# Working 1:10 model of a Jupiter icy moons explorer spacecraft

**Who and why**
- We are a young exhibition company. Two science centres want to show how a solar-powered Jupiter orbiter unfolds and follows the Sun.
- Both need a working unit in their first season, run by their own presenters. We plan two a year.

**What it shows**
- Two five-panel wings that generate power, a main dish, a steerable small dish, a radar antenna, a magnetometer boom, four plasma probes and spinning reaction wheels.
- Full-size dimensions: span 27 m, panels 3.5 × 2.5 m, dishes 2.5 and 0.5 m, radar 16 m, boom 10.6 m, probes 3 m. Stay within 20% of a tenth of each.
- The base ring is 166.6 mm across, to suit scale launchers.
- Visible craft surfaces look gold.

**Use**
- Wings turn 180° either way, half a turn in 15 s or less, and follow a lamp or the Sun.
- Presenters fold and open everything by hand, without tools. Wings and boom lock at both ends, and a part let go midway stays put.
- Parts that wear, and those that visitors may bend, can be changed on site with hand tools.

**Limits**
- Open, it fits a plot 3.1 m wide, 2.2 m deep and 1.8 m high.
- 40 kg in all; no single lift above 25 kg.
- A 50 N sideways push anywhere on the body must not tip it, whichever wing is open.
- The boom springs back from a 10 N knock at its tip.
- Dry indoor use, 10 to 35 °C.

**Power and safety**
- The hall supplies 15 V, 5 A through a 5.5 × 2.1 mm plug. The on-board bus is 12 V.
- It runs for 10 minutes unplugged.
- Stop cuts every drive. Nothing moves again until someone presses start.

**Cost**
- Build cost below €60,000 each, with any tooling spread over the first two.

The designer's answer:

**What a tenth-scale wing weighs on its hinges**

The scale fixes a span of about 2.7 m, so the wings set the loads. I aim for 2.2 kg of panels a wing, or about 2.5 kg beyond the root hinge with the yoke. Centred 0.61 m out, that gives 2.5 × 9.81 × 0.61 = 15 N m when the wing is turned level. The first panel hinge sees 11 N m. The wing turns all round, so both loads reverse.

**Leaning the craft to keep its boom off the floor**

The boom points down and back, and ends 987 mm below the wing axis if the craft stands upright. The axis would then have to be near 1.19 m. I lean the craft 35° toward the viewer instead. With the axis at 930 mm, the boom's tip stays about 560 mm above the floor, and the instrument deck faces the visitors.

The top of the body is then 1.14 m high. Eight feet on a 285 mm radius give a tipping arm of 263 mm, so 33 kg resists with 33 × 9.81 × 0.263 = 85 N m. One wing open and the other folded costs about 14 N m, which leaves 71 / 1.14 = 62 N. Upright, the same sum gives 52 N. An aluminium base plate would be about 11.5 kg lighter and drop it to about 36 N, so the plate is steel, 600 mm across and 7.94 thick. The bent stainless tube, 25.4 × 2.1, sees 50 N × 1.06 m / 828 mm³ = 64 MPa from the push.

**A body that opens from every side**

A closed shell would bury the drives. I use two 6.35 mm decks, joined by a 127 mm central tube and four shear walls, with four screwed outer walls of 3.04 mm. Each side wall carries its whole wing drive and comes off with it. Tanks, engine and thrusters are dry shapes.

**Panels light enough to lock**

Solid 6.35 mm aluminium panels would weigh 1.4 kg each and load the root with about 48 N m. I bond 0.3 mm aluminium skins to a cut frame and bought honeycomb, for 0.35 to 0.62 kg a panel with cells and hinges. Carbon skins would save some 55 g a panel, but carbon sheet costs several times as much and can't be plated gold directly, so the cost aim decides for aluminium.

Side panels fold onto opposite faces of the centre panel. The in-line hinge pins therefore stand 10.5 mm off the panel's middle, twice the 5.25 mm of the side pins.

**Hinges that stay where a hand leaves them**

Torsion springs give only 0.07 N m, so they can't hold a panel. Each hinge line gets a bought friction hinge. The worst in-line case in the folding order is the whole pack on an axis 35° from vertical: 2.2 × 9.81 × 0.174 × sin 35° = 2.2 N m, against 3 N m. A side panel asks 0.35 × 9.81 × 0.11 = 0.38 N m, against 0.6.

A 3 mm lock pin with a 7° nose wedges each line onto its stop, open or folded. At the yoke two pins share 11 N m at 10.5 mm, so each carries 520 N, about 90 MPa in shear. The in-line locking forks are tempered steel because their seats bear the wing at every turn. The second hinge of each panel-to-panel line floats 0.6 mm, so the two don't fight.

The root hinge has a 5 mm bolt and a disc-spring brake. The pack asks up to 2.2 × 9.81 × 0.25 × sin 35° = 3.1 N m there, and the brake is set to slip at 4.5. With the wing open and level, the bolt carries 15 N m at about 6.9 mm, or 2,200 N and 120 MPa.

**Turning a wing with its cable through the middle**

A motor in line with the shaft would block the cells' cable. I put it beside a hollow 17 mm shaft, with a slip ring behind. A size 8 stepper, a 49:1 gearhead and a 17:100 gear pair give 0.016 × 288 × 0.65 = 3 N m. I rate the drive at 2 N m. The open wing is balanced, so a 5 N touch on a side panel's free edge is the larger load: 5 × 0.339 = 1.7 N m.

The 6903 and 6902 bearings stand 41 mm apart. The wing's weight puts about 400 N on each, against at least 2,250 N static.

Folding upsets the balance: the pack stands up to 0.17 m off the axis and asks 2.2 × 9.81 × 0.17 × cos 35° = 3.0 N m, more than the drive's rating. A forked stow bar therefore slides onto two flats of the shaft first, and a sensor keeps the motor off while it is in.

**Boom, radar and probes**

A 10 N knock at the tip puts 10 × 1,005 / 31.5 = 319 MPa in the 7.94 × 0.9 boom tube. 6061 would stay bent at about 276 MPa, so the tubes are 7075. Two elbows fold the boom in a Z, and sprung bolts hold each end of travel.

Pinned joints would be bulky on 5 and 3 mm tubes, so radar and probes fold on tape springs. Flattening a 0.06 mm tape of 2.56 mm radius strains it 0.06 / 5.1 = 1.2%, before any folding. That is too much for spring steel, so the tapes are nickel-titanium. Magnets hold them folded.

**The small dish and the wheels**

The small dish has two geared steppers. Its arm and head weigh about 0.04 kg. Even 30 mm off the axis they ask 0.012 N m, against 0.1 in azimuth. Dish and stem, about 5 g at 12 mm, ask 0.0006 N m in elevation, against 0.02. Four brass flywheels on bought outrunners spin for show.

**Power, stop and cables**

Five 0.6 Ah battery modules hold 33 Wh, enough for 20 minutes at the bus limit of 12 V and 8 A. One relay carries the whole bus and holds itself in. Stop drops it, and only Start picks it up.

Panel leads cross the seams in slack loops and enter the shaft. The stand's 7 mm cable runs inside the tube to a plug under the base deck, which a hand reaches through a window in the adapter. Four sun sensors see all round the wing axis.

**Making two a year**

No piece needs a mould or press tool. Plates are laser cut, then milled where a fit needs it. A laser edge leans, and would kink the wing at every seam, so the hinge seats are milled square. Dishes and tank domes are spun, round pieces turned, hinge leaves milled from plate, and the small dish's elbow from bar. Nearly all visible craft metal is plated gold, with threads and fits masked. The radar bracket is painted gold, and so are screw heads, the root pins' washers and the pins that hold yokes and boom tubes, where they show. Leads outside the body have gold jackets, as black ones would stand out. Dry indoor air allows plain hinge pins without seals.

**Assembly and service**

Engine, thrusters and wheels go on the base deck. Tube with tanks, shear walls, vaults and top deck follow, then the side walls with their drives, then the end walls. The body is bolted to the stand and plugged in. Each wing is built flat on a bench and pinned to its shaft, and boom, radar and probes come last.

The panels' hinge leaves and locks unscrew from the seam, the yoke's leaves from its face. Spring pins hold the boom tubes, and a punch drives them out. Set screws hold the radar's arms in their bracket and the small dish's arm in its elbow, as a bonded arm couldn't be changed on site. A plug backs each radar tube's 0.45 mm wall under its screw. A plain 16 mm elbow would leave 1.4 mm of wall under the dish's arm, too little for a thread, so a boss 18 mm across holds it in a socket 9 mm deep with walls of 3.4. That arm goes inward with its mount once the right wall is off. Root arm and yoke are reamed together, so they are replaced as a pair.

**Check against the brief**

The remedies named below have yet to be built into the model, and must be in before it is released.

- Scale: met. Span 2,730, panels 346 to 372 × 226, main dish about 211, small dish about 46, radar 1,424, boom 1,040, probes about 301 mm. The main dish is furthest off, at 16% under, with 20 allowed.
- Base ring: met, 166.6 mm.
- Reaction wheels on show: missed, as the closed walls hide them. The walls need clear windows beside the flywheels.
- Plot: met, about 2.73 × 1.9 × 1.47 m in 3.1 × 2.2 × 1.8.
- Mass: met by estimate, 33 kg of 40; the heaviest lift is the stand, about 20 kg of 25.
- Tipping: met by calculation, 62 N against 50 with one wing open; to be tested.
- Boom knock: the plain tubes see 319 MPa against about 500 for 7075-T6. Their cross holes, with the boom's own weight added, are still to be worked out; latches and foot to be tested.
- Wing turn: 180° either way is met. Half a turn takes 12 s at 15°/s, which needs 720 rpm from the stepper; torque at that speed is to be tested, as is following a lamp.
- Folding without tools, with locks at both ends: met for wings and boom, except that the folded panels cover the slides of the yoke locks, which need grips that reach out from under them.
- Staying put: missed for the boom, which has no brake and drops, and for radar and probes, whose tapes swing them open. Each boom hinge needs a friction brake, its torque still to be worked out from the boom's weight; radar and probes need small friction joints in place of their tapes. These are bulkier, so the probes' room under the folded wings is to be checked. The panels hold by calculation if folded in order. The open wing puts 8.6 N m on the root even when parked, more than its brake holds; its weight pinches the bolt, which makes it hard to draw. Yoke locks need catches that only the folded panels release, and root bolts catches that only the half-folded inner panel releases. Drawn too early, the yoke's hinge would carry 11 × sin 35° = 6.3 N m against 3; with the inner panel still straight, the folded pack, 0.35 m out, asks 2.2 × 9.81 × 0.35 × sin 35° = 4.3 N m of the root brake's 4.5, even without the yoke.
- Site repair: met for the panel hinges, their locks, the radar's arms, the small dish's arm together with its mount, and the boom tubes, the outer one together with its bonded sensors and dipoles. Boom hinges and root latches have pressed pins, and the root brakes' linings are bonded, so changing them with hand tools is to be tested. Missed for the probes, whose tapes are bonded. They must end in plugs that set screws hold in the posts. That takes stouter posts, which still have to clear the folded wings.
- Supply and 12 V bus: met in plug and voltages. The regulator takes at most 15 × 4.5 = 67.5 W from the hall. The wheel controllers alone can draw 4 × 1.5 × 12 = 72 W, but only while the flywheels speed up, and the pack covers that. The steady draw of all drives is still to be measured; if it is more than the regulator takes, the wheels must run slower. Ten minutes unplugged: 20 by calculation, to be tested.
- Wing power: ten 6 W laminates feed the regulator; their yield under a lamp is to be measured.
- Stop and restart: provided for by the relay circuit, to be tested. The flywheels coast to rest inside the closed body. A welded relay contact would defeat it, so it is no rated safety circuit. Two relays with force-guided contacts in series must replace the one, with Start blocked while either sticks; they need more room on the board.
- Gold look: met, apart from cells, rubber sleeves, set screws, hinge pins, the boom's spring pegs, the root brakes' disc springs and small pieces that slide. The buyer has yet to be asked whether these may stay as they are.
- Indoor range: met at 10 °C by the choice of parts; charging is allowed from 0 to 45 °C. In a hall at 35 °C that leaves the batteries 10 K of warming in the closed body. The rise must be worked out, and vents added if it is more.
- Cost: not costed. Mould-free processes, aluminium skins and bought friction hinges serve it. Quotes, with the spinning formers spread over the first two, must show it below €60,000 before release.

The boom's dipoles are rigid and stay out when it is stowed. The wing tips are no handles: 10 N there adds 12.5 N m at the root, so the set-up sheet must call for a barrier that keeps visitors out of reach.

design.py (build123d, millimetres) builds the pieces and their assembly, and ends with product, the parts list, where each made piece names the folder of its shop programs. Its other words: bodies: what moves as one, the first standing still; joins: how the copies of a body hold; joints: a tree, each at 0 in the pose drawn; flexible: thin and springy; stops: copies that meet at the end of a range; couples: gears, screws, belts and cables; springs: their two ends; cables: drawn only; order: each copy with the way it comes from, and how far; show: about six seconds of the product at work; yearly: how many are made in a year; spec: the ratings, loads, sizes and flows of such a product; drives: what moves each axis; tolerances: datums, sizes and fits that matter, by piece. Part 1 of 5:

FILE: design.py
"""The Jupiter Icy Moons Explorer: a gold-plated working model on a bent stand."""

import math
from collections import namedtuple

from build123d import *


# Craft axes: x along the wings, y from the dish to the cold face, z from the engine to the instruments, origin on the wing axis.
HEIGHT, LEAN = 930, 35  # wing axis above the floor, and the lean toward the viewer

# Body
BODY_X, BODY_Y, SKIRT_Z, RIM_Z, FIN_Z = 100, 120, -150, 143, 167  # the side walls stand above the deck as fins
WALL_T, DECK_T = 3.04, 6.35
IN_X, IN_Y = BODY_X - WALL_T, BODY_Y - WALL_T
BASE_DECK_Z, TOP_DECK_Z = -147, 141  # outer faces of the decks
FLOOR_Z, CEILING_Z = BASE_DECK_Z + DECK_T, TOP_DECK_Z - DECK_T
SIDE_SCREWS_Y, END_SCREWS_X = (-85, 0, 85), (-72, 0, 72)
DECK_SCREWS_Z = (BASE_DECK_Z + DECK_T / 2, TOP_DECK_Z - DECK_T / 2)
CLEAT_LEG, CLEAT_T, CLEAT_L, CLEAT_HOLE, CLEAT_Z = 19.05, 3.175, 25, 12, -75  # below the dish, where a driver reaches their screws
CUP_D, CUP_H, CUP_STEM, CUPS_Y, CUPS_Z = 9, 2, 5, (-80, 5, 90), (-70, 70)
TUBE_D, TUBE_T, RECESS, RECESS_D = 127, 1.6, 3, 127.3  # central tube and its seats in the decks
TUBE_WINDOW_R, TUBE_WINDOW_END_R = 26, 15.5  # each drive reaches in with its leads folded back along it
SHEAR_X, SHEAR_T, SHEAR_Y, TAB_Y, TAB_H, GROOVE_W, GROOVE_H = 48, 2.28, 43, (58, 104), 2.3, 2.6, 2.5
SHEAR_WINDOW_Y, SHEAR_WINDOWS_Z, SHEAR_NOTCH = (58, 108), ((-128, -60), (-45, 25), (40, 132)), (12, 30)
RING_D, RING_H, RING_BORE, RING_SCREWS_R, ADAPTER_SCREWS_R = 166.6, 22, 147, 69, 78.5  # a tenth of the 1666 launcher face
UMBILICAL_X, UMBILICAL_Y, UMBILICAL_D, BASE_WAY_D, HARNESS_D, LEAD_D, EYELET_D = (-7, 7), -68.5, 6.5, 24, 12.7, 8, 4  # cable ways
BUSHES = {"Base bush": (BASE_WAY_D, 1.2, 4.5), "Harness bush": (HARNESS_D, 1.2, 4.5), "Lead bush": (LEAD_D, 1.2, 4.5),
          "Ring bush": (UMBILICAL_D, 0.6, 10), "Housing sleeve": (EYELET_D, 0.6, 8), "Lead sleeve": (EYELET_D, 0.6, 6), "Lead eyelet": (EYELET_D, 0.6, 2)}  # hole, wall and length
CUT_PLAY, GLUE_PLAY = 0.2, 0.02  # at a sawn or laser-cut edge, and round a bonded stem
EDGE_BREAK = 0.3  # milled on both faces of the plates that a hand meets: base, walls and yokes

# Propulsion
TANK_R, TANK_T, TANK_SKIRT, TANK_Z, TANK_PORT, GIRTH_D, GIRTH_W, GIRTH_BORE = 55, 0.76, 5, 71, 6, 123.4, 8, 104
HELIUM_D, HELIUM_HALF, HELIUM_DEEP, HELIUM_AT = 34, 42, 25, (74, 66)
HELIUM_VENT = 3  # lets the hot air out while the halves are welded
ENGINE_L, ENGINE_D = 30, 30
BLOCK_W, BLOCK_H, BLOCK_AT, BLOCK_PITCH, THRUSTER_STEM = 22, 10, (74, 88), 7, 3

# Vaults and electrics
VAULT_W, VAULT_Z, VAULT_DEEP, VAULT_T, VAULT_BEND = 92, (-128, 106), 48, 1.21, 1.5
BOARD_W, BOARD_H, BOARD_T, BOARD_Z, BOARD_HOLES, STANDOFF_H = 84, 72, 1.6, 65, (74, 62), 10
PLUGS = {"supply": (-36, 13), "motor 1": (-20, -29), "motor 2": (20, -29), "sensor 1": (-36, -13), "sensor 2": (36, -13), "wheels": (36, 13), "bus": (-28, 19), "link": (28, 19),
         "switches": (-17, 30), "sun": (0, 30), "data": (17, 30)}
BATTERY, BATTERIES_Z, UNIT_SCREWS_X, UNIT_EARS = (72, 18, 20), (-105, -86, -56, -37, -18), 40, (88, 2)
POWER_UNIT, ESC, ESC_AT = (72, 56, 18), (26, 14, 5), (27, 14)
RELAY_BOARD, RELAY_BOARD_Z = (88, 40), sum(BATTERIES_Z[:2]) / 2  # in the front vault, over the holes that take two battery modules in the rear one
RELAY_PLUGS = {"bus": (29, 11), "loop": (-28, 12), **{f"outlet {k + 1}": (11 * k - 27.5, -13) for k in range(6)}}
PACK_FUSE, PACK_FUSE_AT = (28, 10, 18), (20, -71)
UMBILICAL_AT, UMBILICAL_SOCKET, UMBILICAL_PLUG, UMBILICAL_IN = (45, -22), (22, 18, 10), (19, 22, 8), 8  # under the base deck: the craft unplugs from its stand
SUN_SENSORS_AT = {"cold": (0, 70), "dish": (-88, 122), "top": (-20, -100), "base": (0, 100)}  # one on each face that the wings' cells can turn to
SUN_SENSOR_D, SUN_SENSOR_LIP, SUN_SENSOR_L = 10, 1, 8

# Reaction wheels
WHEEL_AT, WHEEL_YAW, WHEEL_SKEW = (74.5, 72), 15, 45
BRACKET_T, BRACKET_W, BRACKET_FOOT, BRACKET_UP, BRACKET_BEND, BRACKET_SCREWS = 2.28, 30, 24, 27, 3, (8, -16)
OUTRUNNER_D, OUTRUNNER_H, OUTRUNNER_STUD, OUTRUNNER_HOLES = 27.9, 16, 11, (16, 19)
FLYWHEEL_D, FLYWHEEL_H, FLYWHEEL_WEB = 40, 12, 3

# Wing drive. Its pieces lie along their own z, measured from the middle of the craft; their x points to the cold face.
MODULE, WHEEL_TEETH, PINION_TEETH, BACKLASH = 0.6, 100, 17, 0.04  # with the 49:1 gearhead, 288:1
CENTRES = MODULE * (WHEEL_TEETH + PINION_TEETH) / 2
Bearing = namedtuple("Bearing", "bore outside ring lip")  # ring: the outside of its inner ring; lip: the bore of the shoulder behind its outer one
OUTER_BEARING, INNER_BEARING, BEARING_W = Bearing(17, 30, 21.2, 27), Bearing(15, 28, 19.2, 25), 7  # 6903 in the cover, 6902 in the housing's nose
BEARING_FIT = 0.01  # k6 and H7: the inner rings are pressed on, the outer ones slide in
SHAFT_D, COLLAR_D, END_PLAY = OUTER_BEARING.bore, 20, 0.2
COVER_T, LABYRINTH_D = 11.5, 17.4
NOSE_Z, NOSE_R, NOSE_LIP, NOSE_BORE = 42.5, 20, 1.5, 28.4  # the nose reaches in between the tanks and sets the bearings 41 apart: the wing's weight puts 400 N of their 2250 on each
HOUSING_Z, HOUSING_FLOOR_Z, COVER_Z = 64.5, 69, IN_X - COVER_T
HOUSING_R, LOBE_R, CAVITY_R, CAVITY_LOBE_R, HOUSING_SCREWS_R, SENSOR_SCREWS_R = 39, 19, 32, 12.5, 35.5, 16.5
GEAR_HUB_Z, GEAR_Z, GEAR_END_Z, GEAR_HUB_D, GEAR_FLAT = 74, 79, 84, 28, 7.8
PINION_Z, PINION_HUB_D, PINION_STUB_D, PINION_END_Z = (73.5, 78.5, 85), 8.5, 3.9, 89.4  # the stub meets its bush only when the gearhead's shaft bends
GEARHEAD_D, GEARHEAD_L, STEPPER_W, STEPPER_L, PILOT_D, MOTOR_SCREWS_R, MOTOR_SHAFT_D, MOTOR_SHAFT_L = 22, 24, 20, 28, 14, 9.2, 4, 18
RESOLVER_D, RESOLVER_ROTOR_D, RESOLVER_H, RESOLVER_PILOT = 40, 27, 4.5, 1
SLIP_RING_D, SLIP_RING_L, SLIP_FLANGE_D, SLIP_FLANGE_T, SLIP_ROTOR_D, SHAFT_BORE, LEAD_OUT_Z = 16, 22, 38, 2, 6, 6.5, 104.5

# Stow lock: a forked bar under the wall slides onto two flats of the shaft and takes the weight of a folding wing off the gears
STOW_T, STOW_W, STOW_L, STOW_TIP_X, STOW_JAW_L, STOW_SCREW_X, STOW_TRAVEL, STOW_FLATS = 2.28, 24, 36, -9.5, 14.5, -31, 15, 13
STOW_GROOVE_H, STOW_GROOVE_END, STOW_SENSOR_D, STOW_SENSOR_L, STOW_SENSOR_GAP = 2.4, 10, 4, 30, 0.5

# Root hinge, its brake, and the latch bolt that it shares with the boom
ROOT_X, KNUCKLE_D, KNUCKLE_ROOM, TONGUE_T, ROOT_PIN, ROOT_PIN_HEAD = 118, 16.9, 8.7, 8, 5, (11, 1.5)
LINING_D, LINING_T, CHEEK_FLAT, SLEEVE_D, SLEEVE_FLAT, SLEEVE_FLANGE = 14, 0.5, 7.5, 10, 6, (16, 2.5)
BRAKE_NESTED, BRAKE_SQUEEZE, DISC_GUIDE = 2, 0.5, (8, 3.4)  # two nests of discs face to face: 1950 N at 0.5 of their 0.7, which brakes with 4.5 N m
BRAKE_TAKE_UP, BRAKE_WEAR = 0.8, 0.5  # the pin stands so far short of its washer, and the sleeve's flange so far off the arm
ARM_END_X, ARM_FLAT, YOKE_SCREW_X, YOKE_DOWEL_PITCH, YOKE_DOWEL_D, TANG_T, TANG_PLAY = 176, 7.6, 164.5, 15, 4, 5.8, 0.03
WEDGE = 7  # taper of every bolt and lock pin, too flat to be pressed out
BOLT_D, BOLT_L, BOLT_NOSE, BOLT_OUT, BOLT_TRAVEL, BOLT_SPARE, BOLT_HOLLOW = 5, 22, 4, 3.3, 3.6, 0.7, (3.5, 8.5)
KNOB_D, KNOB_PAD_D, KNOB_PAD_H, KNOB_FLAT, KNOB_AT, KNOB_SLOT = 2, 9, 2.5, 6.5, 11, 2.381

# Wing: x outward from the middle of the craft, y across, z toward the cells
SEAMS_X, TIP_X, PANEL_W, SIDE_L, SEAM = (292, 639, 1011), 1365, 226, 359, 0.5
FRAME_T, SKIN_T, FRAME_RIM, FRAME_PAD = 6.35, 0.3, 5, 10
CELLS, HOLD_DOWN_PITCH, HOLD_DOWN_D = (310, 186, 0.5), (110, 120), 12  # on the far face
YOKE_X, YOKE_ROOT_W, YOKE_SHOULDER_X = 153, 14, 253
YOKE_WINDOW = ((186, 0), (257, 67), (280, 67))  # crotch, shoulder and corner; the bar beyond it carries the first friction hinge

# Panel hinges: x across the seam, y to the side on which it folds, z along the pin
LEAF_W, LEAF_L, KNUCKLE_R, LEDGE_X, LUG_IN, LUG_OUT, LUG_EDGE, SPRING_SEAT = 40, 17, 3, 6, 7, 15, 0.6, 2
LEAF_NOTCH_W, LEAF_SEAT_W, LEAF_SEAT_RELIEF = LEAF_W + 0.3, 30, 0.5  # a leaf butts on a milled seat in its frame's notch, whose corners are set back for the cutter
LUG_PLAY, LUG_FLOAT = 0.1, 0.6  # the hinge with the lock locates a panel, the other floats along its pin
SIDE_RISE = 5.25  # pin above the middle of the panel
LINE_RISE = 2 * SIDE_RISE  # the in-line panels fold over a side panel
HINGE_PIN, LEAF_DOWELS_Z, LEAF_DOWEL_IN, LAP_END_W, LAP_SCREWS = 3, 10, 5, 24, (8, 14)
PIN_SLIP, PIN_LEAD_IN, PIN_SCREW_L = 0.02, 3.8, 4  # a finger pushes the pin in, and a set screw holds it
LEAF_SCREW, LEAF_SCREW_X, LEAF_SINK_D, LEAF_SCREWS_Z = 2.5, 8.3, 5, {LINE_RISE: (-3.5, 3.5), SIDE_RISE: (0,)}  # driven from the seam, their heads sunk behind the lock's slide
Friction = namedtuple("Friction", "name torque d length flag screw")  # the third hinge of each line, which holds a panel wherever it is let go
FRICTION = {LINE_RISE: Friction("Line friction hinge", 3, 10, 36, 2.5, 2.5), SIDE_RISE: Friction("Side friction hinge", 0.6, 6, 24, 1.8, 2)}
FLAG_REACH, FLAG_SCREW_X = 12, 8.2
YOKE_HINGE_Y, LINE_HINGE_Y, SIDE_HINGE_X = (PANEL_W - SEAM - LEAF_W) / 2, 65, 110
LOCK_L, LOCK_NOSE, LOCK_IN, LOCK_TRAVEL, LOCK_SPARE, LOCK_GROOVE = 29, 3.6, 2.6, 3.4, 1.1, (2.4, 2.1)
LOCK_WAY = (1.8, 28)  # under the skins the frame's edge is set back so deep and so far, for the lock pin to slide out
SLIDE_W, SLIDE_REACH, SLIDE_GRIP, SLIDE_BORE, PARK_TURN, PARK_X, PARK_PLAY = 5.8, 6, 3.6, 4.4, 30, 5.2, 0.4

# Main dish
DISH_D, DISH_DEEP, DISH_T, DISH_FLAT_R, DISH_Z = 210, 42, 0.91, 15, 10
DISH_HUB_D, DISH_HUB_L, DISH_SCREW, HORN_D, HORN_L, SUBREFLECTOR_D, SUBREFLECTOR_L, FEED_STEM = 44, 25, 6, 24, 44, 28, 32, 6

# Small dish
ARM_AT, ARM_D, ARM_BORE, ELBOW_X = (-72, 124), 11.112, 7.912, 201  # 7/16 inch tube
MOUNT_L, MOUNT_W, MOUNT_Y, MOUNT_GAP, MOUNT_FLOOR, MOUNT_SCREWS_X = 30, 32, (-15, 9), (-26, -7), 4, 12.5
COUPLING_Z, ARM_Z, ARM_LEAD_Z, ARM_SOCKET = -25.5, -20.5, -13.5, 9
ELBOW_D, ELBOW_Z, SMALL_MOTOR_D, SMALL_MOTOR_Z, ELBOW_SCREW_Z, ELBOW_LEAD_Z = 16, (-7, 23), 10, 6, 15, 1.5
ELBOW_BOSS_D, ELBOW_BOSS_X = 18, 12  # socket of the arm, and its reach from the elbow's middle: any longer, it would meet the small dish's rim
ENCODERS = {"Azimuth": (20, 13.6, ARM_D, 2), "Elevation": (ELBOW_D, 6, 2.5, 1.7)}  # outside, magnet ring, shaft and height
SMALL_DISH_D, SMALL_DISH_DEEP, SMALL_DISH_T, SMALL_DISH_Z, STEM_D, STEM_FRONT, STEM_BACK = 46, 6, 0.61, 29, 8, 10, 5

# Instruments: x0, x1, y0, y1, height
INSTRUMENT_FOOT = (44, 94, -92, 86, 3)
INSTRUMENTS = ((56, 90, 52, 80, 10), (44, 94, -22, 28, 14), (44, 94, -70, -36, 14), (66, 78, -88, -78, 9))
INSTRUMENT_SCREWS = ((72, -53), (72, 3))
APERTURES, APERTURE_DEEP = ((1, (62, -13), 8), (3, (72, -83), 6)), 2  # housing, place and diameter
BENCH, BENCH_AT, BENCH_PITCH, BENCH_STEP = (118, 22.225, 15.875), (-7, 105), 56, (15, 12.7)  # right of the step it is lower
BAFFLES = {"Camera baffle": (17, 26, (3, 69)), "Altimeter baffle": (12, 22, (-41, 74)), "Particle sensor": (18, 6, (0, 0))}  # diameter, height, place
BAFFLE_STEM = 6
FRONT_BOX, FRONT_BOX_AT, FRONT_BOX_PITCH, FRONT_BOX_POCKET = (92, 30, 42), (51, 115), 80, (68, 24, 38)
FRONT_COVER, FRONT_COVER_AT = (26, 2, 32), (25, 22)  # raised on the box's top

# Radar dipole
RADAR_X, RADAR_RISE, RADAR_D, RADAR_WALL, RADAR_TIP, RADAR_PITCH, RADAR_GAP, RADAR_FOLD_RISE = -75, 10, 5, 0.45, 712, 142, 30, 3.5
RADAR_BRACKET_W, RADAR_BRACKET_Y, RADAR_BRACKET_H, RADAR_BRACKET_EDGE, RADAR_SOCKET, RADAR_SCREWS_Y = 27, (-116.5, 76), 21, 5, 20, (-45, 30)
RADAR_HEAD_Y, RADAR_BODY_H, RADAR_NOSE_Y, RADAR_NOSE_W = 25, 18, -85, 17
TAPE_LAP, TAPE_T = 9, 0.06  # folding strains the tapes by up to 2%: they are of nickel-titanium, which springs back from 6%
RADAR_MAGNET_D, PROBE_MAGNET_D, MAGNET_L, KEEPER = 4, 2, 10, (5, 10, 5)  # they hold a folded tube with 20 to 45 N mm against its tape's 5

# Plasma probes: the post, its place on the wall, the wall's normal, bearing from the wall's horizontal,
# the point at which the stowed probe comes down on the wall, and the height of the magnet behind the wall that holds it there
Probe = namedtuple("Probe", "post at normal bearing rest keeper_z")
PROBES = (Probe("Probe post", (90, BODY_Y, 76), (0, 1, 0), 130, (86, BODY_Y + 1.8, SKIRT_Z), -128), Probe("Probe post", (-90, BODY_Y, 6), (0, 1, 0), 48, (-86, BODY_Y + 1.8, SKIRT_Z), -128),
          Probe("Low probe post", (BODY_X, 85, -134), (1, 0, 0), 315, (BODY_X + 3.3, 108, 140), 122), Probe("Probe post", (-BODY_X, 104, -120), (-1, 0, 0), 220, (-BODY_X - 3.3, 108, 157), 122))
POST_RISES = {"Probe post": 45, "Low probe post": 15}
PROBE_L, PROBE_D, PROBE_BORE, PROBE_BALL, PROBE_HINGE_AT, PROBE_GAP = 302, 3, 2.1, 6, 13, 18  # measured from the post
POST_D, POST_H, POST_SHOULDER = 12, 14, 9

# Magnetometer boom: x along it, y to the side on which its root folds, z along the pins
BOOM_AT, BOOM_DROP, BOOM_HINGES_X, BOOM_L = (60, 142, -156), 53, (0, 372, 712), 1040
BOOM_D, BOOM_BORE = 7.938, 6.138
FITTING_W, FITTING_UNDER, BOOM_RISE, BOOM_SOCKET, TONGUE_BACK, FORK_END = 13, 5.5, 9, 18, -28, 35
BOOM_ROLLS = (0, 180, 12)  # of each hinge about the boom; the last is canted, so that the stowed dipoles clear wall, probe and folded wing
BOOM_PIN_L, PEG_D, TONGUE_PEG, FORK_PEG, PEG_L, SPRING_COLLAR = 30, 2, (-6, -6), (6, -1.35), (20, 5), (6, 3)  # the spring lies beside the hinge; its pegs are measured from the pin
BOOM_FOOT_TOP, BOOM_FOOT_T, BOOM_NECK_X, BOOM_SCREWS_Z, BOOM_REST_Z = -104, 11, -17, (-129, -111), 90  # the root's tongue stands on the cold wall
STAR_AT, STAR_OFF, STAR_BALL, STAR_STEM, STAR_TURN, DIPOLE_L, DIPOLE_D, DIPOLE_SOCKET = 868, 17, 26, 12, (-24, 47, 71), 236, 2.5, 7
MAGNETOMETER_D, MAGNETOMETER_L, MAGNETOMETERS_X = 10.5, 14, (790, 1005)

# Stand
STAND_D, STAND_WALL, STAND_BORE, ADAPTER_H, ADAPTER_SOCKET, ADAPTER_NECK = 25.4, 2.1, 18, 50, 26, 38
STAND_RUN = (("FEED", 60), ("BEND", 45, 250), ("FEED", 40), ("TURN", 90), ("BEND", 30, 600), ("FEED", 85))
STAND_FOOT_R = 100  # the last bend brings it upright
SPIGOT_H, SPIGOT_BORE = 12, 142  # so deep in the launch ring that the craft can't tilt off it before the screws are in
HAND_WINDOW, HAND_WINDOW_Y = (76, 38), 4  # in the adapter's cone, under the plug
BASE_D, BASE_T, BASE_Y, FOOT_D, FOOT_H, FEET_R, FEET = 600, 7.94, 20, 25, 16, 285, 8  # it takes 85 N m to tip
HUB_D, HUB_FLANGE, HUB_NECK, HUB_H, HUB_SOCKET, HUB_SCREWS_R = 69, 8, 42, 48, 38, 27
HUB_SET_Z, ADAPTER_SET_Z, PEG_HOLE = (20, 40), (15, 6), 5.2  # the first set screw of each pair enters a hole in the tube, the second clamps
CONSOLE_D, CONSOLE_BORE, CONSOLE_H, CONSOLE_TOP, CONSOLE_AT, JACK_Z, JACK_TURN, CONTROLS_R = 100, 84, 48, 2, (120, 130), 24, 135, 30
CONTROLS = {"Mode switch": (0, 6.2), "Fuse holder": (90, 12.2), "Data socket": (180, 12.2), "Start button": (270, 12.2)}  # bearing from the stop button, and hole
TERMINALS, TERMINALS_OFF = (8, 45, 9), 30  # strip in the console on which its leads meet the stand's cable

# Catalogue parts
SINTERED_BUSH_BORE = 4  # shaft diameter
SINTERED_BUSH_OD = 8  # outside diameter
SINTERED_BUSH_L = 4  # length
SINTERED_BUSH_CH = 0.2  # chamfers
DISC_SPRING_OD, DISC_SPRING_ID, DISC_SPRING_T, DISC_SPRING_H0 = 16, 8.2, 0.9, 0.35  # DIN 2093 A 16
SPRING_PIN_D, SPRING_PIN_L, SPRING_PIN_WALL, SPRING_PIN_CHAMFER, SPRING_PIN_SLOT = 2.5, 12, 0.5, 0.5, 0.3  # ISO 8752
THUMB_SCREW_D, THUMB_SCREW_L, THUMB_SCREW_HEAD, THUMB_SCREW_K, THUMB_SCREW_N = 3, 6, 12, 2.5, 34
DIAMOND_D, DIAMOND_L, DIAMOND_SHANK, DIAMOND_LAND, DIAMOND_RELIEF = 3, 12, 4.5, 0.6, 30  # the lands' width, and the flats' angle to the line through both lands
WASHER_M3, NYLON_WASHER = (9, 3.2, 1), (9, 3.2, 0.8)  # outside, bore and thickness
P_CLIP_D = 7  # diameter of the cable, pipe or hose that it holds
P_CLIP_W = 12  # width of the steel band
P_CLIP_T = 0.8  # thickness of the band
P_CLIP_LINER = 1.5  # thickness of the rubber under the band
P_CLIP_BEND = 1.5  # inner radius of the upper leg's bend
P_CLIP_HOLE = 5.3  # screw hole
P_CLIP_HX = 12  # from the bundle's axis to the screw
P_CLIP_END = 18  # from the bundle's axis to the legs' end
P_CLIP_RUN = 4.36  # straight rubber on the lower leg
P_CLIP_ARC = 278  # how far the rubber goes round the loop
P_CLIP_WIDE = 14.4  # width over the rubber

PITCH = {2: 0.4, 2.5: 0.45, 3: 0.5, 4: 0.7, 5: 0.8, 6: 1, 8: 1}  # M8 is the socket's fine thread
CLEARANCE = {2: 2.4, 2.5: 2.9, 3: 3.4, 4: 4.5, 5: 5.5, 6: 6.6}
CAP_HEAD = {2: (3.8, 1.5), 2.5: (4.5, 2), 3: (5.5, 2.5), 4: (7, 3), 5: (8.5, 4), 6: (10, 5)}  # diameter, key
SMALL_KEY = {2: 0.9, 2.5: 1.3, 3: 1.5, 4: 2, 5: 2.5}
RUN, PRESS = 0.03, -0.02  # reamed holes over a pin that runs, and under one that is pressed in
X, Y, Z = Vector(1, 0, 0), Vector(0, 1, 0), Vector(0, 0, 1)
STANDING, HANGING = (Align.CENTER, Align.CENTER, Align.MIN), (Align.CENTER, Align.CENTER, Align.MAX)
CORNERS = ((1, 1), (-1, 1), (-1, -1), (1, -1))


# ---------------------------------------------------------------- Frames, holes and turned sections

def frame(at, x, z):
    return Plane(at, x_dir=x, z_dir=z).location


def facing(at, z):
    return Plane(at, z_dir=z).location


def spot(place, *point):
    return (place * Pos(*point)).position


def way(place, direction):
    return spot(place, *direction) - place.position


def polar(r, angle):
    return r * math.cos(math.radians(angle)), r * math.sin(math.radians(angle))


def circle_of(r, count, z, start=0):
    return [(*polar(r, start + 360 * k / count), z) for k in range(count)]


Holes = namedtuple("Holes", "at along d depth kind blind sink")


def drilled(at, along, d, depth, blind=False):
    return Holes(at, along, d, depth, "drill", blind, 0)


def clear(at, along, size, depth, sunk=False):
    return Holes(at, along, CLEARANCE[size], depth, "drill", False, 2.24 * size * sunk)


def tapped(at, along, size, depth, blind=False):
    return Holes(at, along, size, depth, "tap", blind, 0)


def reamed(at, along, d, depth, blind=False, sink=0):
    return Holes(at, along, d, depth, "ream", blind, sink)


def wedge_seat(place, d, reach, depth):
    """The hole for a tapered nose that begins at place, z along the nose and x toward the wall on which it bears. The hole leans by
    the taper, so the nose lies along that wall and wedges its hinge onto the stop. A negative depth goes through from the far side."""
    lean = place * Pos(d / 2, 0, 0) * Rot(0, -WEDGE, 0) * Pos(-d / 2, 0, 0)
    return reamed([spot(lean, 0, 0, reach)], way(lean, Z * math.copysign(1, depth)), d, abs(depth), depth > 0)


def core_of(holes):
    """Diameter and full depth of the drill that goes first."""
    if holes.kind == "tap":
        return round(holes.d - PITCH[holes.d], 2), holes.depth + 2 * PITCH[holes.d] * holes.blind
    if holes.kind == "ream":
        return round(holes.d - 0.2, 1), holes.depth + 0.6 * holes.blind
    return holes.d, holes.depth


def drill(groups):
    """Cuts the holes into the part being built."""
    for holes in groups:
        core, deep = core_of(holes)
        mouth = [(holes.sink / 2, 0), (holes.d / 2, (holes.sink - holes.d) / 2)] if holes.sink else [(holes.d / 2, 0)]
        foot = [(core / 2, holes.depth), (core / 2, deep)] if deep > holes.depth else []
        outline = [(0, -1), (mouth[0][0], -1), *mouth, (holes.d / 2, holes.depth), *foot, (0, deep + 0.3 * core * holes.blind)]
        tool = Solid.revolve(Face(Wire.make_polygon([(r, 0, z) for r, z in outline])), 360, Axis.Z)
        add([facing(at, holes.along) * tool for at in holes.at], mode=Mode.SUBTRACT)


def eased(points, edge=0.4):
    """A half section (r, z), anticlockwise, with its square outer corners chamfered."""
    out = []
    for before, here, after in zip([points[-1], *points], points, [*points[1:], points[0]]):
        a, b = Vector(here[:2]) - Vector(before[:2]), Vector(after[:2]) - Vector(here[:2])
        if here[0] and len(here) == len(after) == 2 and abs(a.dot(b)) < 1e-9 and a.cross(b).Z > 0:
            c = min(edge, a.length / 3, b.length / 3)
            out += [tuple(Vector(here) - a.normalized() * c)[:2], tuple(Vector(here) + b.normalized() * c)[:2]]
        else:
            out.append(here)
    return out


def section(points):
    """The sketch of a half section; a third number is the radius of the arc that ends there (negative: hollow)."""
    with BuildSketch(Plane.XZ) as half:
        with BuildLine():
            for a, b in zip([points[-1], *points], points):
                RadiusArc(a[:2], b[:2], -b[2]) if len(b) == 3 else Line(a[:2], b)
        make_face()
    return half.sketch


def turned(points, holes=()):
    with BuildPart() as piece:
        revolve(section(points), Axis.Z)
        drill(holes)
    return piece.part


def plate(sketch, thickness, holes=()):
    with BuildPart() as piece:
        extrude(sketch, thickness, dir=Z)
        drill(holes)
    return piece.part


def tube(d, bore, length, holes=()):
    with BuildPart() as piece:
        with BuildSketch():
            Circle(d / 2)
            if bore:
                Circle(bore / 2, mode=Mode.SUBTRACT)
        extrude(amount=length)
        drill(holes)
    return piece.part


def pear(r, lobe_r):
    """An outline round the wing axis and the motor's."""
    slope = math.degrees(math.acos((r - lobe_r) / CENTRES))
    (x0, y0), (x1, y1) = polar(r, slope), polar(lobe_r, slope)
    with BuildSketch() as outline:
        with BuildLine():
            ThreePointArc((x0, y0), (-r, 0), (x0, -y0))
            Line((x0, -y0), (CENTRES + x1, -y1))
            ThreePointArc((CENTRES + x1, -y1), (CENTRES + lobe_r, 0), (CENTRES + x1, y1))
            Line((CENTRES + x1, y1), (x0, y0))
        make_face()
    return outline.sketch


CRAFT = Pos(0, 0, HEIGHT) * Rot(LEAN, 0, 0)

# ---------------------------------------------------------------- Stand


def advance(place, move):
    """Where the stand tube is after one move of the bender; z is its heading and x the way that it bends."""
    if move[0] == "BEND":
        return place * Pos(move[2], 0, 0) * Rot(0, move[1], 0) * Pos(-move[2], 0, 0)
    return place * (Pos(0, 0, move[1]) if move[0] == "FEED" else Rot(0, 0, move[1]))


def stand_moves():
    """All moves of the tube and its places between them, down to the hub on the base."""
    moves, places = list(STAND_RUN), [Location()]
    for move in moves:
        places.append(advance(places[-1], move))
    down = way((STAND_START * places[-1]).inverse(), -Z)
    for move in (("TURN", math.degrees(math.atan2(down.Y, down.X))), ("BEND", down.get_angle(Z), STAND_FOOT_R)):
        moves.append(move)
        places.append(advance(places[-1], move))
    moves.append(("FEED", (STAND_START * places[-1]).position.Z - (FOOT_H + BASE_T + HUB_H - HUB_SOCKET)))
    return moves, [*places, advance(places[-1], moves[-1])]


ADAPTER_Z = BASE_DECK_Z - RING_H
STAND_START = CRAFT * frame((0, 0, ADAPTER_Z - ADAPTER_H + ADAPTER_SOCKET), -Y, -Z)
STAND_MOVES, STAND_PLACES = stand_moves()
HUB_AT = tuple((STAND_START * STAND_PLACES[-1]).position - Vector(0, BASE_Y, 0))[:2]
STAND_SEAT_R = STAND_D / 2 + 0.1
STAND_FOOT = STAND_START.inverse() * Pos(HUB_AT[0], BASE_Y + HUB_AT[1], FOOT_H + BASE_T)
STAND_HOLES = [drilled([(-STAND_D / 2, 0, ADAPTER_SOCKET - ADAPTER_SET_Z[0])], X, PEG_HOLE, 3), drilled([spot(STAND_FOOT, STAND_D / 2, 0, HUB_SET_Z[0])], way(STAND_FOOT, -X), PEG_HOLE, 3)]


def make_stand_tube():
    with BuildPart() as stand:
        with BuildLine() as path:
            for move, a, b in zip(STAND_MOVES, STAND_PLACES, STAND_PLACES[1:]):
                if move[0] == "FEED":
                    Line(a.position, b.position)
                elif move[0] == "BEND":
                    TangentArc(a.position, b.position, tangent=way(a, Z))
        with BuildSketch():
            Circle(STAND_D / 2)
            Circle(STAND_D / 2 - STAND_WALL, mode=Mode.SUBTRACT)
        sweep(path=path.wire())
        drill(STAND_HOLES)
    return stand.part


CONSOLE_SCREWS = circle_of((CONSOLE_D + CONSOLE_BORE) / 4, 3, 0, 30)
UNDER_BASE = (Vector(HUB_AT) - Vector(CONSOLE_AT)).normalized()
CLIP_AT = frame((Vector(HUB_AT) + Vector(CONSOLE_AT)) / 2, Z.cross(UNDER_BASE), -Z)
TERMINALS_AT = frame((*CONSOLE_AT, BASE_T), UNDER_BASE, Z) * Pos(-TERMINALS_OFF, 0, 0)
BASE_HOLES = [tapped([(HUB_AT[0] + x, HUB_AT[1] + y, z) for x, y, z in circle_of(HUB_SCREWS_R, 4, BASE_T, 45)], -Z, 5, BASE_T),
              clear([(CONSOLE_AT[0] + x, CONSOLE_AT[1] + y, 0) for x, y, _ in CONSOLE_SCREWS], Z, 3, BASE_T), tapped([spot(CLIP_AT, P_CLIP_HX, 0, 0)], Z, 5, BASE_T)]


def base_sketch():
    with BuildSketch() as base:
        Circle(BASE_D / 2)
        with Locations(HUB_AT, CONSOLE_AT):
            Circle(BASE_WAY_D / 2, mode=Mode.SUBTRACT)
    return base.sketch


def make_base_plate():
    return plate(base_sketch(), BASE_T, BASE_HOLES)


HUB = eased([(STAND_BORE / 2, 0), (HUB_D / 2, 0), (HUB_D / 2, HUB_FLANGE), (HUB_NECK / 2, HUB_FLANGE), (HUB_NECK / 2, HUB_H), (STAND_SEAT_R, HUB_H),
             (STAND_SEAT_R, HUB_H - HUB_SOCKET), (STAND_BORE / 2, HUB_H - HUB_SOCKET)], 0.8)
HUB_HOLES = [clear(circle_of(HUB_SCREWS_R, 4, HUB_FLANGE, 45), -Z, 5, HUB_FLANGE),
             *(tapped([(HUB_NECK / 2, 0, z)], -X, 5, 10) for z in HUB_SET_Z)]


def make_stand_hub():
    return turned(HUB, HUB_HOLES)


CONSOLE = eased([(CONSOLE_BORE / 2, 0), (CONSOLE_D / 2, 0), (CONSOLE_D / 2, CONSOLE_H - 2), (CONSOLE_D / 2 - 2, CONSOLE_H), (8.1, CONSOLE_H),
                 (8.1, CONSOLE_H - CONSOLE_TOP), (CONSOLE_BORE / 2, CONSOLE_H - CONSOLE_TOP)])  # 16.2 hole for a 16 mm stop button
JACK_WAY = X.rotate(Axis.Z, JACK_TURN)
CONSOLE_HOLES = [tapped(CONSOLE_SCREWS, Z, 3, 9, True), tapped([JACK_WAY * CONSOLE_D / 2 + Z * JACK_Z], -JACK_WAY, 8, 9.5),
                 *(drilled([(*polar(CONTROLS_R, bearing), CONSOLE_H)], -Z, d, CONSOLE_TOP) for bearing, d in CONTROLS.values())]  # for an M6 toggle switch and three M12 barrels


def make_console():
    return turned(CONSOLE, CONSOLE_HOLES)


ADAPTER_FLOOR, ADAPTER_CONE_Z = ADAPTER_SOCKET + 3 - ADAPTER_H, -30
ADAPTER = eased([(STAND_SEAT_R, -ADAPTER_H), (ADAPTER_NECK / 2, -ADAPTER_H), (ADAPTER_NECK / 2, ADAPTER_CONE_Z), (72, -5), (RING_D / 2, -5), (RING_D / 2, 0),
                 (RING_BORE / 2 - 0.05, 0), (RING_BORE / 2 - 0.05, SPIGOT_H), (SPIGOT_BORE / 2, SPIGOT_H), (SPIGOT_BORE / 2, 1.5), (24, ADAPTER_FLOOR), (STAND_BORE / 2, ADAPTER_FLOOR),
                 (STAND_BORE / 2, ADAPTER_SOCKET - ADAPTER_H), (STAND_SEAT_R, ADAPTER_SOCKET - ADAPTER_H)], 0.6)
ADAPTER_HOLES = [clear(circle_of(ADAPTER_SCREWS_R, 6, -5), Z, 4, 5),
                 *(tapped([(0, ADAPTER_NECK / 2, z - ADAPTER_H)], -Y, 5, 8) for z in ADAPTER_SET_Z)]


def hand_window_sketch():
    with BuildSketch() as window:
        with Locations((UMBILICAL_AT[0], HAND_WINDOW_Y)):
            SlotOverall(*HAND_WINDOW, rotation=90)
    return window.sketch


def make_adapter():
    """The cone that carries the launch ring on the stand tube; the plug is worked through its window."""
    with BuildPart() as adapter:
        revolve(section(ADAPTER), Axis.Z)
        extrude(hand_window_sketch(), ADAPTER_H, both=True, mode=Mode.SUBTRACT)
        drill(ADAPTER_HOLES)
    return adapter.part


# ---------------------------------------------------------------- Structure

RING = eased([(RING_BORE / 2, -RING_H), (RING_D / 2, -RING_H), (RING_D / 2, -12), (77, -9), (77, 0), (62, 0), (62, -4), (RING_BORE / 2, -4)], 0.6)
RING_HOLES = [clear(circle_of(RING_SCREWS_R, 6, -4), Z, 4, 4), tapped(circle_of(ADAPTER_SCREWS_R, 6, -RING_H), Z, 4, 6, True),
              drilled([(x, UMBILICAL_Y, -4) for x in UMBILICAL_X], Z, UMBILICAL_D, 4)]


def make_launch_ring():
    return turned(RING, RING_HOLES)


def edge_holes():
    """Tapped holes in a deck's four edges, for the outer walls."""
    return [*(tapped([(s * IN_X, y, DECK_T / 2) for y in SIDE_SCREWS_Y], X * -s, 3, 8, True) for s in (1, -1)),
            *(tapped([(x, s * IN_Y, DECK_T / 2) for x in END_SCREWS_X], Y * -s, 3, 8, True) for s in (1, -1))]


def deck(inner, holes):
    """A deck whose face at the height inner takes the central tube and the shear walls."""
    with BuildPart() as piece:
        Box(2 * IN_X, 2 * IN_Y, DECK_T, align=STANDING)
        with BuildSketch(Plane.XY.offset(inner)):
            Circle(RECESS_D / 2)
        extrude(amount=RECESS, both=True, mode=Mode.SUBTRACT)
        with BuildSketch(Plane.XY.offset(inner)):
            with GridLocations(2 * SHEAR_X, sum(TAB_Y), 2, 2):
                SlotCenterToCenter(TAB_Y[1] - TAB_Y[0], GROOVE_W, rotation=90)
        extrude(amount=GROOVE_H, both=True, mode=Mode.SUBTRACT)
        drill(holes)
    return piece.part


WHEEL_PLACES = [Pos(sx * WHEEL_AT[0], sy * WHEEL_AT[1], 0) * Rot(0, 0, sx * sy * WHEEL_YAW + (180 if sy < 0 else 0)) for sx, sy in CORNERS]
BLOCK_PLACES = [Pos(sx * BLOCK_AT[0], sy * BLOCK_AT[1], 0) * Rot(0, 0, 90 * k) for k, (sx, sy) in enumerate(CORNERS)]
BLOCK_SCREWS = ((0, 0), (-BLOCK_PITCH, -BLOCK_PITCH))
BASE_DECK_HOLES = [tapped(circle_of(RING_SCREWS_R, 6, DECK_T), -Z, 4, DECK_T),
                   clear([(0, 0, DECK_T - RECESS)], -Z, 4, DECK_T - RECESS),
                   tapped([spot(p, s * BRACKET_SCREWS[0], BRACKET_SCREWS[1], DECK_T) for p in WHEEL_PLACES for s in (1, -1)], -Z, 3, DECK_T),
                   tapped([spot(p, x, y, DECK_T) for p in BLOCK_PLACES for x, y in BLOCK_SCREWS], -Z, 3, DECK_T),
                   drilled([(x, UMBILICAL_Y, DECK_T) for x in UMBILICAL_X], -Z, UMBILICAL_D, DECK_T),
                   drilled([(*SUN_SENSORS_AT["base"], DECK_T)], -Z, LEAD_D, DECK_T), *edge_holes()]
TOP_DECK_HOLES = [clear([*((RADAR_X, y, 0) for y in RADAR_SCREWS_Y), *((x, y, 0) for x, y in INSTRUMENT_SCREWS),
                         *((BENCH_AT[0] + s * BENCH_PITCH / 2, BENCH_AT[1], 0) for s in (1, -1))], Z, 3, DECK_T),
                  clear([(s * HELIUM_AT[0], HELIUM_AT[1], DECK_T) for s in (1, -1)], -Z, 4, DECK_T, True),
                  reamed([(*at, DECK_T) for _, _, at in BAFFLES.values()], -Z, BAFFLE_STEM, DECK_T),
                  drilled([(*SUN_SENSORS_AT["top"], DECK_T)], -Z, LEAD_D, DECK_T), *edge_holes()]


def make_base_deck():
    return deck(DECK_T, BASE_DECK_HOLES)


def make_top_deck():
    return deck(0, TOP_DECK_HOLES)


TUBE_Z = (FLOOR_Z - RECESS, CEILING_Z + RECESS - 2 * CUT_PLAY)
TUBE_HOLES = [*(clear([n * TUBE_D / 2 + Z * z for z in (TANK_Z, -TANK_Z)], -n, 3, 3) for n in (X, -X, Y, -Y)),
              *(drilled([n * TUBE_D / 2], -n, HARNESS_D, 3) for n in (Y, -Y))]


def make_central_tube():
    with BuildPart() as core:
        with BuildSketch(Plane.XY.offset(TUBE_Z[0])):
            Circle(TUBE_D / 2)
            Circle(TUBE_D / 2 - TUBE_T, mode=Mode.SUBTRACT)
        extrude(amount=TUBE_Z[1] - TUBE_Z[0])
        extrude(Plane.YZ * pear(TUBE_WINDOW_R, TUBE_WINDOW_END_R), TUBE_D, both=True, mode=Mode.SUBTRACT)  # the drives reach in between the tanks
        drill(TUBE_HOLES)
    return core.part


def shear_wall_sketch():
    with BuildSketch() as wall:
        with Locations((SHEAR_Y, FLOOR_Z + CUT_PLAY)):
            Rectangle(IN_Y - SHEAR_Y - CUT_PLAY, CEILING_Z - FLOOR_Z - 2 * CUT_PLAY, align=Align.MIN)
        with Locations((TAB_Y[0], FLOOR_Z - TAB_H)):
            Rectangle(TAB_Y[1] - TAB_Y[0], CEILING_Z - FLOOR_Z + 2 * TAB_H, align=Align.MIN)
        for low, high in SHEAR_WINDOWS_Z:
            with Locations((SHEAR_WINDOW_Y[0], low)):
                RectangleRounded(SHEAR_WINDOW_Y[1] - SHEAR_WINDOW_Y[0], high - low, 8, align=Align.MIN, mode=Mode.SUBTRACT)
        with Locations((SHEAR_Y, 0)):
            RectangleRounded(*SHEAR_NOTCH, 3, mode=Mode.SUBTRACT)  # passes the wing motor
    return wall.sketch


def make_shear_wall():
    return plate(shear_wall_sketch(), SHEAR_T)


DRIVE_SCREWS, DRIVE_DOWELS = circle_of(HOUSING_SCREWS_R, 4, 0, 45), circle_of(HOUSING_SCREWS_R, 2, 0, 90)


def side_wall_holes(side):
    """The wall's x is the craft's y on the right and the reverse on the left."""
    screws = [*((y, z, WALL_T) for y in SIDE_SCREWS_Y for z in DECK_SCREWS_Z), *((s * (IN_Y - CLEAT_HOLE), CLEAT_Z, WALL_T) for s in (1, -1))]
    holes = [clear(screws, -Z, 3, WALL_T, True), clear([(x, y, WALL_T) for x, y, _ in DRIVE_SCREWS], -Z, 3, WALL_T, True),
             reamed([(side * y, z, WALL_T) for y in CUPS_Y for z in CUPS_Z], -Z, CUP_STEM, WALL_T)]
    mount = clear([(ARM_AT[0] + s * MOUNT_SCREWS_X, ARM_AT[1], WALL_T) for s in (1, -1)], -Z, 3, WALL_T, True)
    return [*holes, clear([(side * p.at[1], p.at[2], 0) for p in PROBES if p.normal[0] == side], Z, 3, WALL_T), *[mount] * (side > 0)]


def side_wall_sketch(side):
    with BuildSketch() as wall:
        with Locations((0, (SKIRT_Z + FIN_Z) / 2)):
            RectangleRounded(2 * BODY_Y, FIN_Z - SKIRT_Z, 1)
        Circle(SHAFT_D / 2 + 0.6, mode=Mode.SUBTRACT)
        with Locations((side * (STOW_SCREW_X + STOW_TRAVEL / 2), 0)):
            SlotOverall(STOW_TRAVEL + THUMB_SCREW_D + 0.1, CLEARANCE[THUMB_SCREW_D], mode=Mode.SUBTRACT)  # for the stow lock's screw
        if side > 0:
            with Locations(ARM_AT):
                Circle(ARM_D / 2 + 0.3, mode=Mode.SUBTRACT)
    return wall.sketch


def make_right_wall():
    return plate(side_wall_sketch(1), WALL_T, side_wall_holes(1))


def make_left_wall():
    return plate(side_wall_sketch(-1), WALL_T, side_wall_holes(-1))


def end_wall_sketch():
    with BuildSketch() as wall:
        with Locations((0, (SKIRT_Z + RIM_Z) / 2)):
            Rectangle(2 * (IN_X - CUT_PLAY), RIM_Z - SKIRT_Z)
    return wall.sketch


END_WALL_SCREWS = clear([*((x, z, WALL_T) for x in END_SCREWS_X for z in DECK_SCREWS_Z), *((s * (IN_X - CLEAT_HOLE), CLEAT_Z, WALL_T) for s in (1, -1))], -Z, 3, WALL_T, True)
BOOM_LEAD_AT = (BOOM_AT[0] + 14, -100)
DISH_WALL_HOLES = [END_WALL_SCREWS, clear([(0, DISH_Z, 0)], Z, DISH_SCREW, WALL_T),
                   clear([(FRONT_BOX_AT[0] + s * FRONT_BOX_PITCH / 2, FRONT_BOX_AT[1], 0) for s in (1, -1)], Z, 3, WALL_T), drilled([(*SUN_SENSORS_AT["dish"], 0)], Z, LEAD_D, WALL_T)]
COLD_WALL_HOLES = [END_WALL_SCREWS, clear([(-BOOM_AT[0], z, 0) for z in (*BOOM_SCREWS_Z, BOOM_REST_Z)], Z, 3, WALL_T),
                   clear([(-p.at[0], p.at[2], 0) for p in PROBES if p.normal[1]], Z, 3, WALL_T), drilled([(-x, z, 0) for x, z in (BOOM_LEAD_AT, SUN_SENSORS_AT["cold"])], Z, LEAD_D, WALL_T)]


def make_dish_wall():
    return plate(end_wall_sketch(), WALL_T, DISH_WALL_HOLES)


def make_cold_wall():
    return plate(end_wall_sketch(), WALL_T, COLD_WALL_HOLES)


CLEAT_HOLES = [tapped([(CLEAT_HOLE, 0, 0)], Y, 3, CLEAT_T), tapped([(0, CLEAT_HOLE, 0)], X, 3, CLEAT_T)]


def make_cleat():
    with BuildPart() as cleat:
        with BuildSketch():
            Rectangle(CLEAT_LEG, CLEAT_T, align=Align.MIN)
            Rectangle(CLEAT_T, CLEAT_LEG, align=Align.MIN)
        extrude(amount=CLEAT_L / 2, both=True)
        drill(CLEAT_HOLES)
    return cleat.part


CUP = eased([(1.25, -3), (CUP_STEM / 2 - GLUE_PLAY, -3), (CUP_STEM / 2 - GLUE_PLAY, 0), (CUP_D / 2, 0), (CUP_D / 2, 0.6), (3, CUP_H), (1.25, CUP_H)], 0.3)


def make_hold_down_cone():
    return turned(CUP)


# ---------------------------------------------------------------- Propulsion
# Tanks, engine and thrusters are dry shapes, without pipes or valves

def make_tank_dome():
    with BuildPart() as dome:
        with BuildSketch(Plane.XZ):
            with Locations((0, TANK_SKIRT)):
                Circle(TANK_R + TANK_T)
                Circle(TANK_R, mode=Mode.SUBTRACT)
            with Locations((TANK_PORT / 2, TANK_SKIRT)):
                Rectangle(2 * TANK_R, 2 * TANK_R, align=Align.MIN, mode=Mode.INTERSECT)
            with Locations((TANK_R, 0)):
                Rectangle(TANK_T, TANK_SKIRT, align=Align.MIN)
        revolve(axis=Axis.Z)
    return dome.part


GIRTH_SEAT, GIRTH_END = TANK_R - CUT_PLAY, GIRTH_W / 2 + TANK_SKIRT - 0.5
GIRTH = eased([(GIRTH_BORE / 2, -GIRTH_END), (GIRTH_SEAT, -GIRTH_END), (GIRTH_SEAT, -GIRTH_W / 2), (GIRTH_D / 2, -GIRTH_W / 2), (GIRTH_D / 2, GIRTH_W / 2),
               (GIRTH_SEAT, GIRTH_W / 2), (GIRTH_SEAT, GIRTH_END), (GIRTH_BORE / 2, GIRTH_END)], 0.5)
GIRTH_HOLES = [tapped([n * GIRTH_D / 2], -n, 3, 6, True) for n in (X, -X, Y, -Y)]


def make_girth_ring():
    return turned(GIRTH, GIRTH_HOLES)


HELIUM = [(14, 0), (HELIUM_D / 2, 0), (HELIUM_D / 2, 20), (5, 36.25, HELIUM_D / 2), (5, HELIUM_HALF - 0.4), (4.6, HELIUM_HALF), (0, HELIUM_HALF), (0, HELIUM_DEEP), (14, HELIUM_DEEP)]

HELIUM_HOLES = [tapped([(0, 0, HELIUM_HALF)], -Z, 4, 8, True), drilled([(0, 0, HELIUM_HALF)], -Z, HELIUM_VENT, HELIUM_HALF - HELIUM_DEEP)]


def make_helium_tank_half():
    return turned(HELIUM, HELIUM_HOLES)


ENGINE = [(ENGINE_D / 2 - 1.2, -ENGINE_L), (ENGINE_D / 2, -ENGINE_L), (ENGINE_D / 2, 1 - ENGINE_L), (6, -10, 40), (6, -0.4), (5.6, 0), (0, 0), (0, -13), (5, -13)]
ENGINE_HOLES = [tapped([(0, 0, 0)], -Z, 4, 7.5, True)]
THRUSTER = [(0, -3.5), (THRUSTER_STEM / 2 - 0.3, -3.5), (THRUSTER_STEM / 2 - GLUE_PLAY, -3.2), (THRUSTER_STEM / 2 - GLUE_PLAY, 0), (2.1, 0), (2.1, 3.5), (3.1, 9), (3.1, 10), (2, 10), (2, 7), (0, 7)]


def make_main_engine():
    return turned(ENGINE, ENGINE_HOLES)


def make_thruster():
    return turned(THRUSTER)


BLOCK_HOLES = [clear([(x, y, -BLOCK_H) for x, y in BLOCK_SCREWS], Z, 3, BLOCK_H),
               reamed([(sx * BLOCK_PITCH, sy * BLOCK_PITCH, -BLOCK_H) for sx, sy in ((1, 1), (1, -1), (-1, 1))], Z, THRUSTER_STEM, 4, True),
               *(reamed([n * BLOCK_W / 2 - Z * BLOCK_H / 2], -n, THRUSTER_STEM, 4, True) for n in (X, Y))]


def make_thruster_block():
    with BuildPart() as block:
        with BuildSketch():
            RectangleRounded(BLOCK_W, BLOCK_W, 3)
        extrude(amount=-BLOCK_H)
        drill(BLOCK_HOLES)
    return block.part


# ---------------------------------------------------------------- Vaults, wheels and electrics

BOARD_SCREWS = [(sx * BOARD_HOLES[0] / 2, sy * BOARD_HOLES[1] / 2) for sx, sy in CORNERS]
RELAY_SCREWS = [(s * UNIT_SCREWS_X, z - RELAY_BOARD_Z) for z in BATTERIES_Z[:2] for s in (1, -1)]
VAULT_HOLES = [clear([(0, z, VAULT_T) for z in (TANK_Z, -TANK_Z)], -Z, 3, VAULT_T),
               drilled([(s * UNIT_SCREWS_X, z, 0) for z in BATTERIES_Z for s in (1, -1)], Z, 4.2, VAULT_T),
               drilled([(x, BOARD_Z + y, 0) for x, y in BOARD_SCREWS], Z, 4.2, VAULT_T),
               drilled([(0, 0, 0)], Z, HARNESS_D, VAULT_T), drilled([(x, VAULT_Z[0], 8) for x in UMBILICAL_X], Y, LEAD_D, VAULT_T)]


def make_vault():
    """Back, floor and roof of a vault; shear walls and outer wall close it."""
    with BuildPart() as vault:
        with BuildSketch(Plane.YZ):
            with Locations((sum(VAULT_Z) / 2, VAULT_DEEP)):
                RectangleRounded(VAULT_Z[1] - VAULT_Z[0], 2 * VAULT_DEEP, VAULT_BEND + VAULT_T)
                RectangleRounded(VAULT_Z[1] - VAULT_Z[0] - 2 * VAULT_T, 2 * (VAULT_DEEP - VAULT_T), VAULT_BEND, mode=Mode.SUBTRACT)
            Rectangle(1000, 2 * VAULT_DEEP, mode=Mode.INTERSECT)
        extrude(amount=VAULT_W / 2, both=True)
        drill(VAULT_HOLES)
    return vault.part


def bare_board(w, h, screws_at):
    with BuildPart() as board:
        with BuildSketch():
            Rectangle(w, h)
            with Locations(*screws_at):
                Circle(1.6, mode=Mode.SUBTRACT)
        extrude(amount=BOARD_T)
    return board.part


def make_drive_board():
    return bare_board(BOARD_W, BOARD_H, BOARD_SCREWS)


def make_relay_board():
    return bare_board(*RELAY_BOARD, RELAY_SCREWS)


BATTERY_HOLES = clear([(s * UNIT_SCREWS_X, 0, UNIT_EARS[1]) for s in (1, -1)], -Z, 3, UNIT_EARS[1])
POWER_UNIT_Z = BATTERIES_Z[3]
POWER_UNIT_HOLES = clear([(s * UNIT_SCREWS_X, z - POWER_UNIT_Z, UNIT_EARS[1]) for z in BATTERIES_Z[2::2] for s in (1, -1)], -Z, 3, UNIT_EARS[1])


def make_unit(size, ear_holes=None):
    """A bought case; one with ears is screwed on from the vault's open side."""
    with BuildPart() as unit:
        Box(*size, align=STANDING)
        fillet(unit.edges().filter_by(Axis.Z), 2)
        if ear_holes:
            Box(UNIT_EARS[0], size[1] - 4, UNIT_EARS[1], align=STANDING)
            drill([ear_holes])
    return unit.part


BRACKET_SLOPE = Rot(WHEEL_SKEW, 0, 0)
MOTOR_SEAT = BRACKET_SLOPE * Pos(0, BRACKET_UP, BRACKET_T)
BRACKET_HOLES = [clear([(s * BRACKET_SCREWS[0], BRACKET_SCREWS[1], BRACKET_T) for s in (1, -1)], -Z, 3, BRACKET_T),
                 clear([spot(MOTOR_SEAT, x, y, -BRACKET_T) for x, y in ((OUTRUNNER_HOLES[0] / 2, 0), (-OUTRUNNER_HOLES[0] / 2, 0), (0, OUTRUNNER_HOLES[1] / 2), (0, -OUTRUNNER_HOLES[1] / 2))],
                       way(MOTOR_SEAT, Z), 3, BRACKET_T),
                 drilled([spot(MOTOR_SEAT, 0, 0, -BRACKET_T)], way(MOTOR_SEAT, Z), 6.5, BRACKET_T)]
BRACKET_SETBACK = (BRACKET_BEND + BRACKET_T) * math.tan(math.radians(WHEEL_SKEW / 2))


def make_wheel_bracket():
    with BuildPart() as bracket:
        with BuildSketch():
            with Locations((0, -BRACKET_FOOT)):
                Rectangle(BRACKET_W, BRACKET_FOOT - BRACKET_SETBACK, align=(Align.CENTER, Align.MIN))
        extrude(amount=BRACKET_T)
        revolve(bracket.faces().sort_by(Axis.Y)[-1], Axis((0, -BRACKET_SETBACK, BRACKET_BEND + BRACKET_T), X), WHEEL_SKEW)
        with BuildSketch(Plane(BRACKET_SLOPE)):
            with Locations((0, BRACKET_SETBACK)):
                Rectangle(BRACKET_W, BRACKET_UP - BRACKET_SETBACK, align=(Align.CENTER, Align.MIN))
            with Locations((0, BRACKET_UP)):
                Circle(BRACKET_W / 2)
        extrude(amount=BRACKET_T)
        drill(BRACKET_HOLES)
    return bracket.part


OUTRUNNER_TAPS = [tapped([(s * OUTRUNNER_HOLES[0] / 2, 0, 0) for s in (1, -1)] + [(0, s * OUTRUNNER_HOLES[1] / 2, 0) for s in (1, -1)], Z, 3, 3)]


def make_wheel_stator():
    return turned([(2.3, 0), (12.8, 0), (12.8, 3), (4.4, 3), (4.4, 4), (11, 4), (11, 12.5), (2.3, 12.5)], OUTRUNNER_TAPS)


def make_wheel_rotor():
    top = OUTRUNNER_H + OUTRUNNER_STUD
    return turned([(0, 0.5), (2.2, 0.5), (2.2, 13.5), (11.25, 13.5), (11.25, 3.5), (OUTRUNNER_D / 2, 3.5), (OUTRUNNER_D / 2, 15), (5.5, 15), (5.5, OUTRUNNER_H), (2.5, OUTRUNNER_H), (2.5, top), (0, top)])


FLYWHEEL = eased([(2.55, 0), (14.75, 0), (14.75, FLYWHEEL_WEB - FLYWHEEL_H), (FLYWHEEL_D / 2, FLYWHEEL_WEB - FLYWHEEL_H), (FLYWHEEL_D / 2, FLYWHEEL_WEB), (2.55, FLYWHEEL_WEB)])


def make_flywheel():
    return turned(FLYWHEEL)


# ---------------------------------------------------------------- Wing drive

MOTOR_SCREWS = [(CENTRES + x, y, z) for x, y, z in circle_of(MOTOR_SCREWS_R, 4, HOUSING_FLOOR_Z, 45)]
LEAD_Z = HOUSING_FLOOR_Z + 3.5
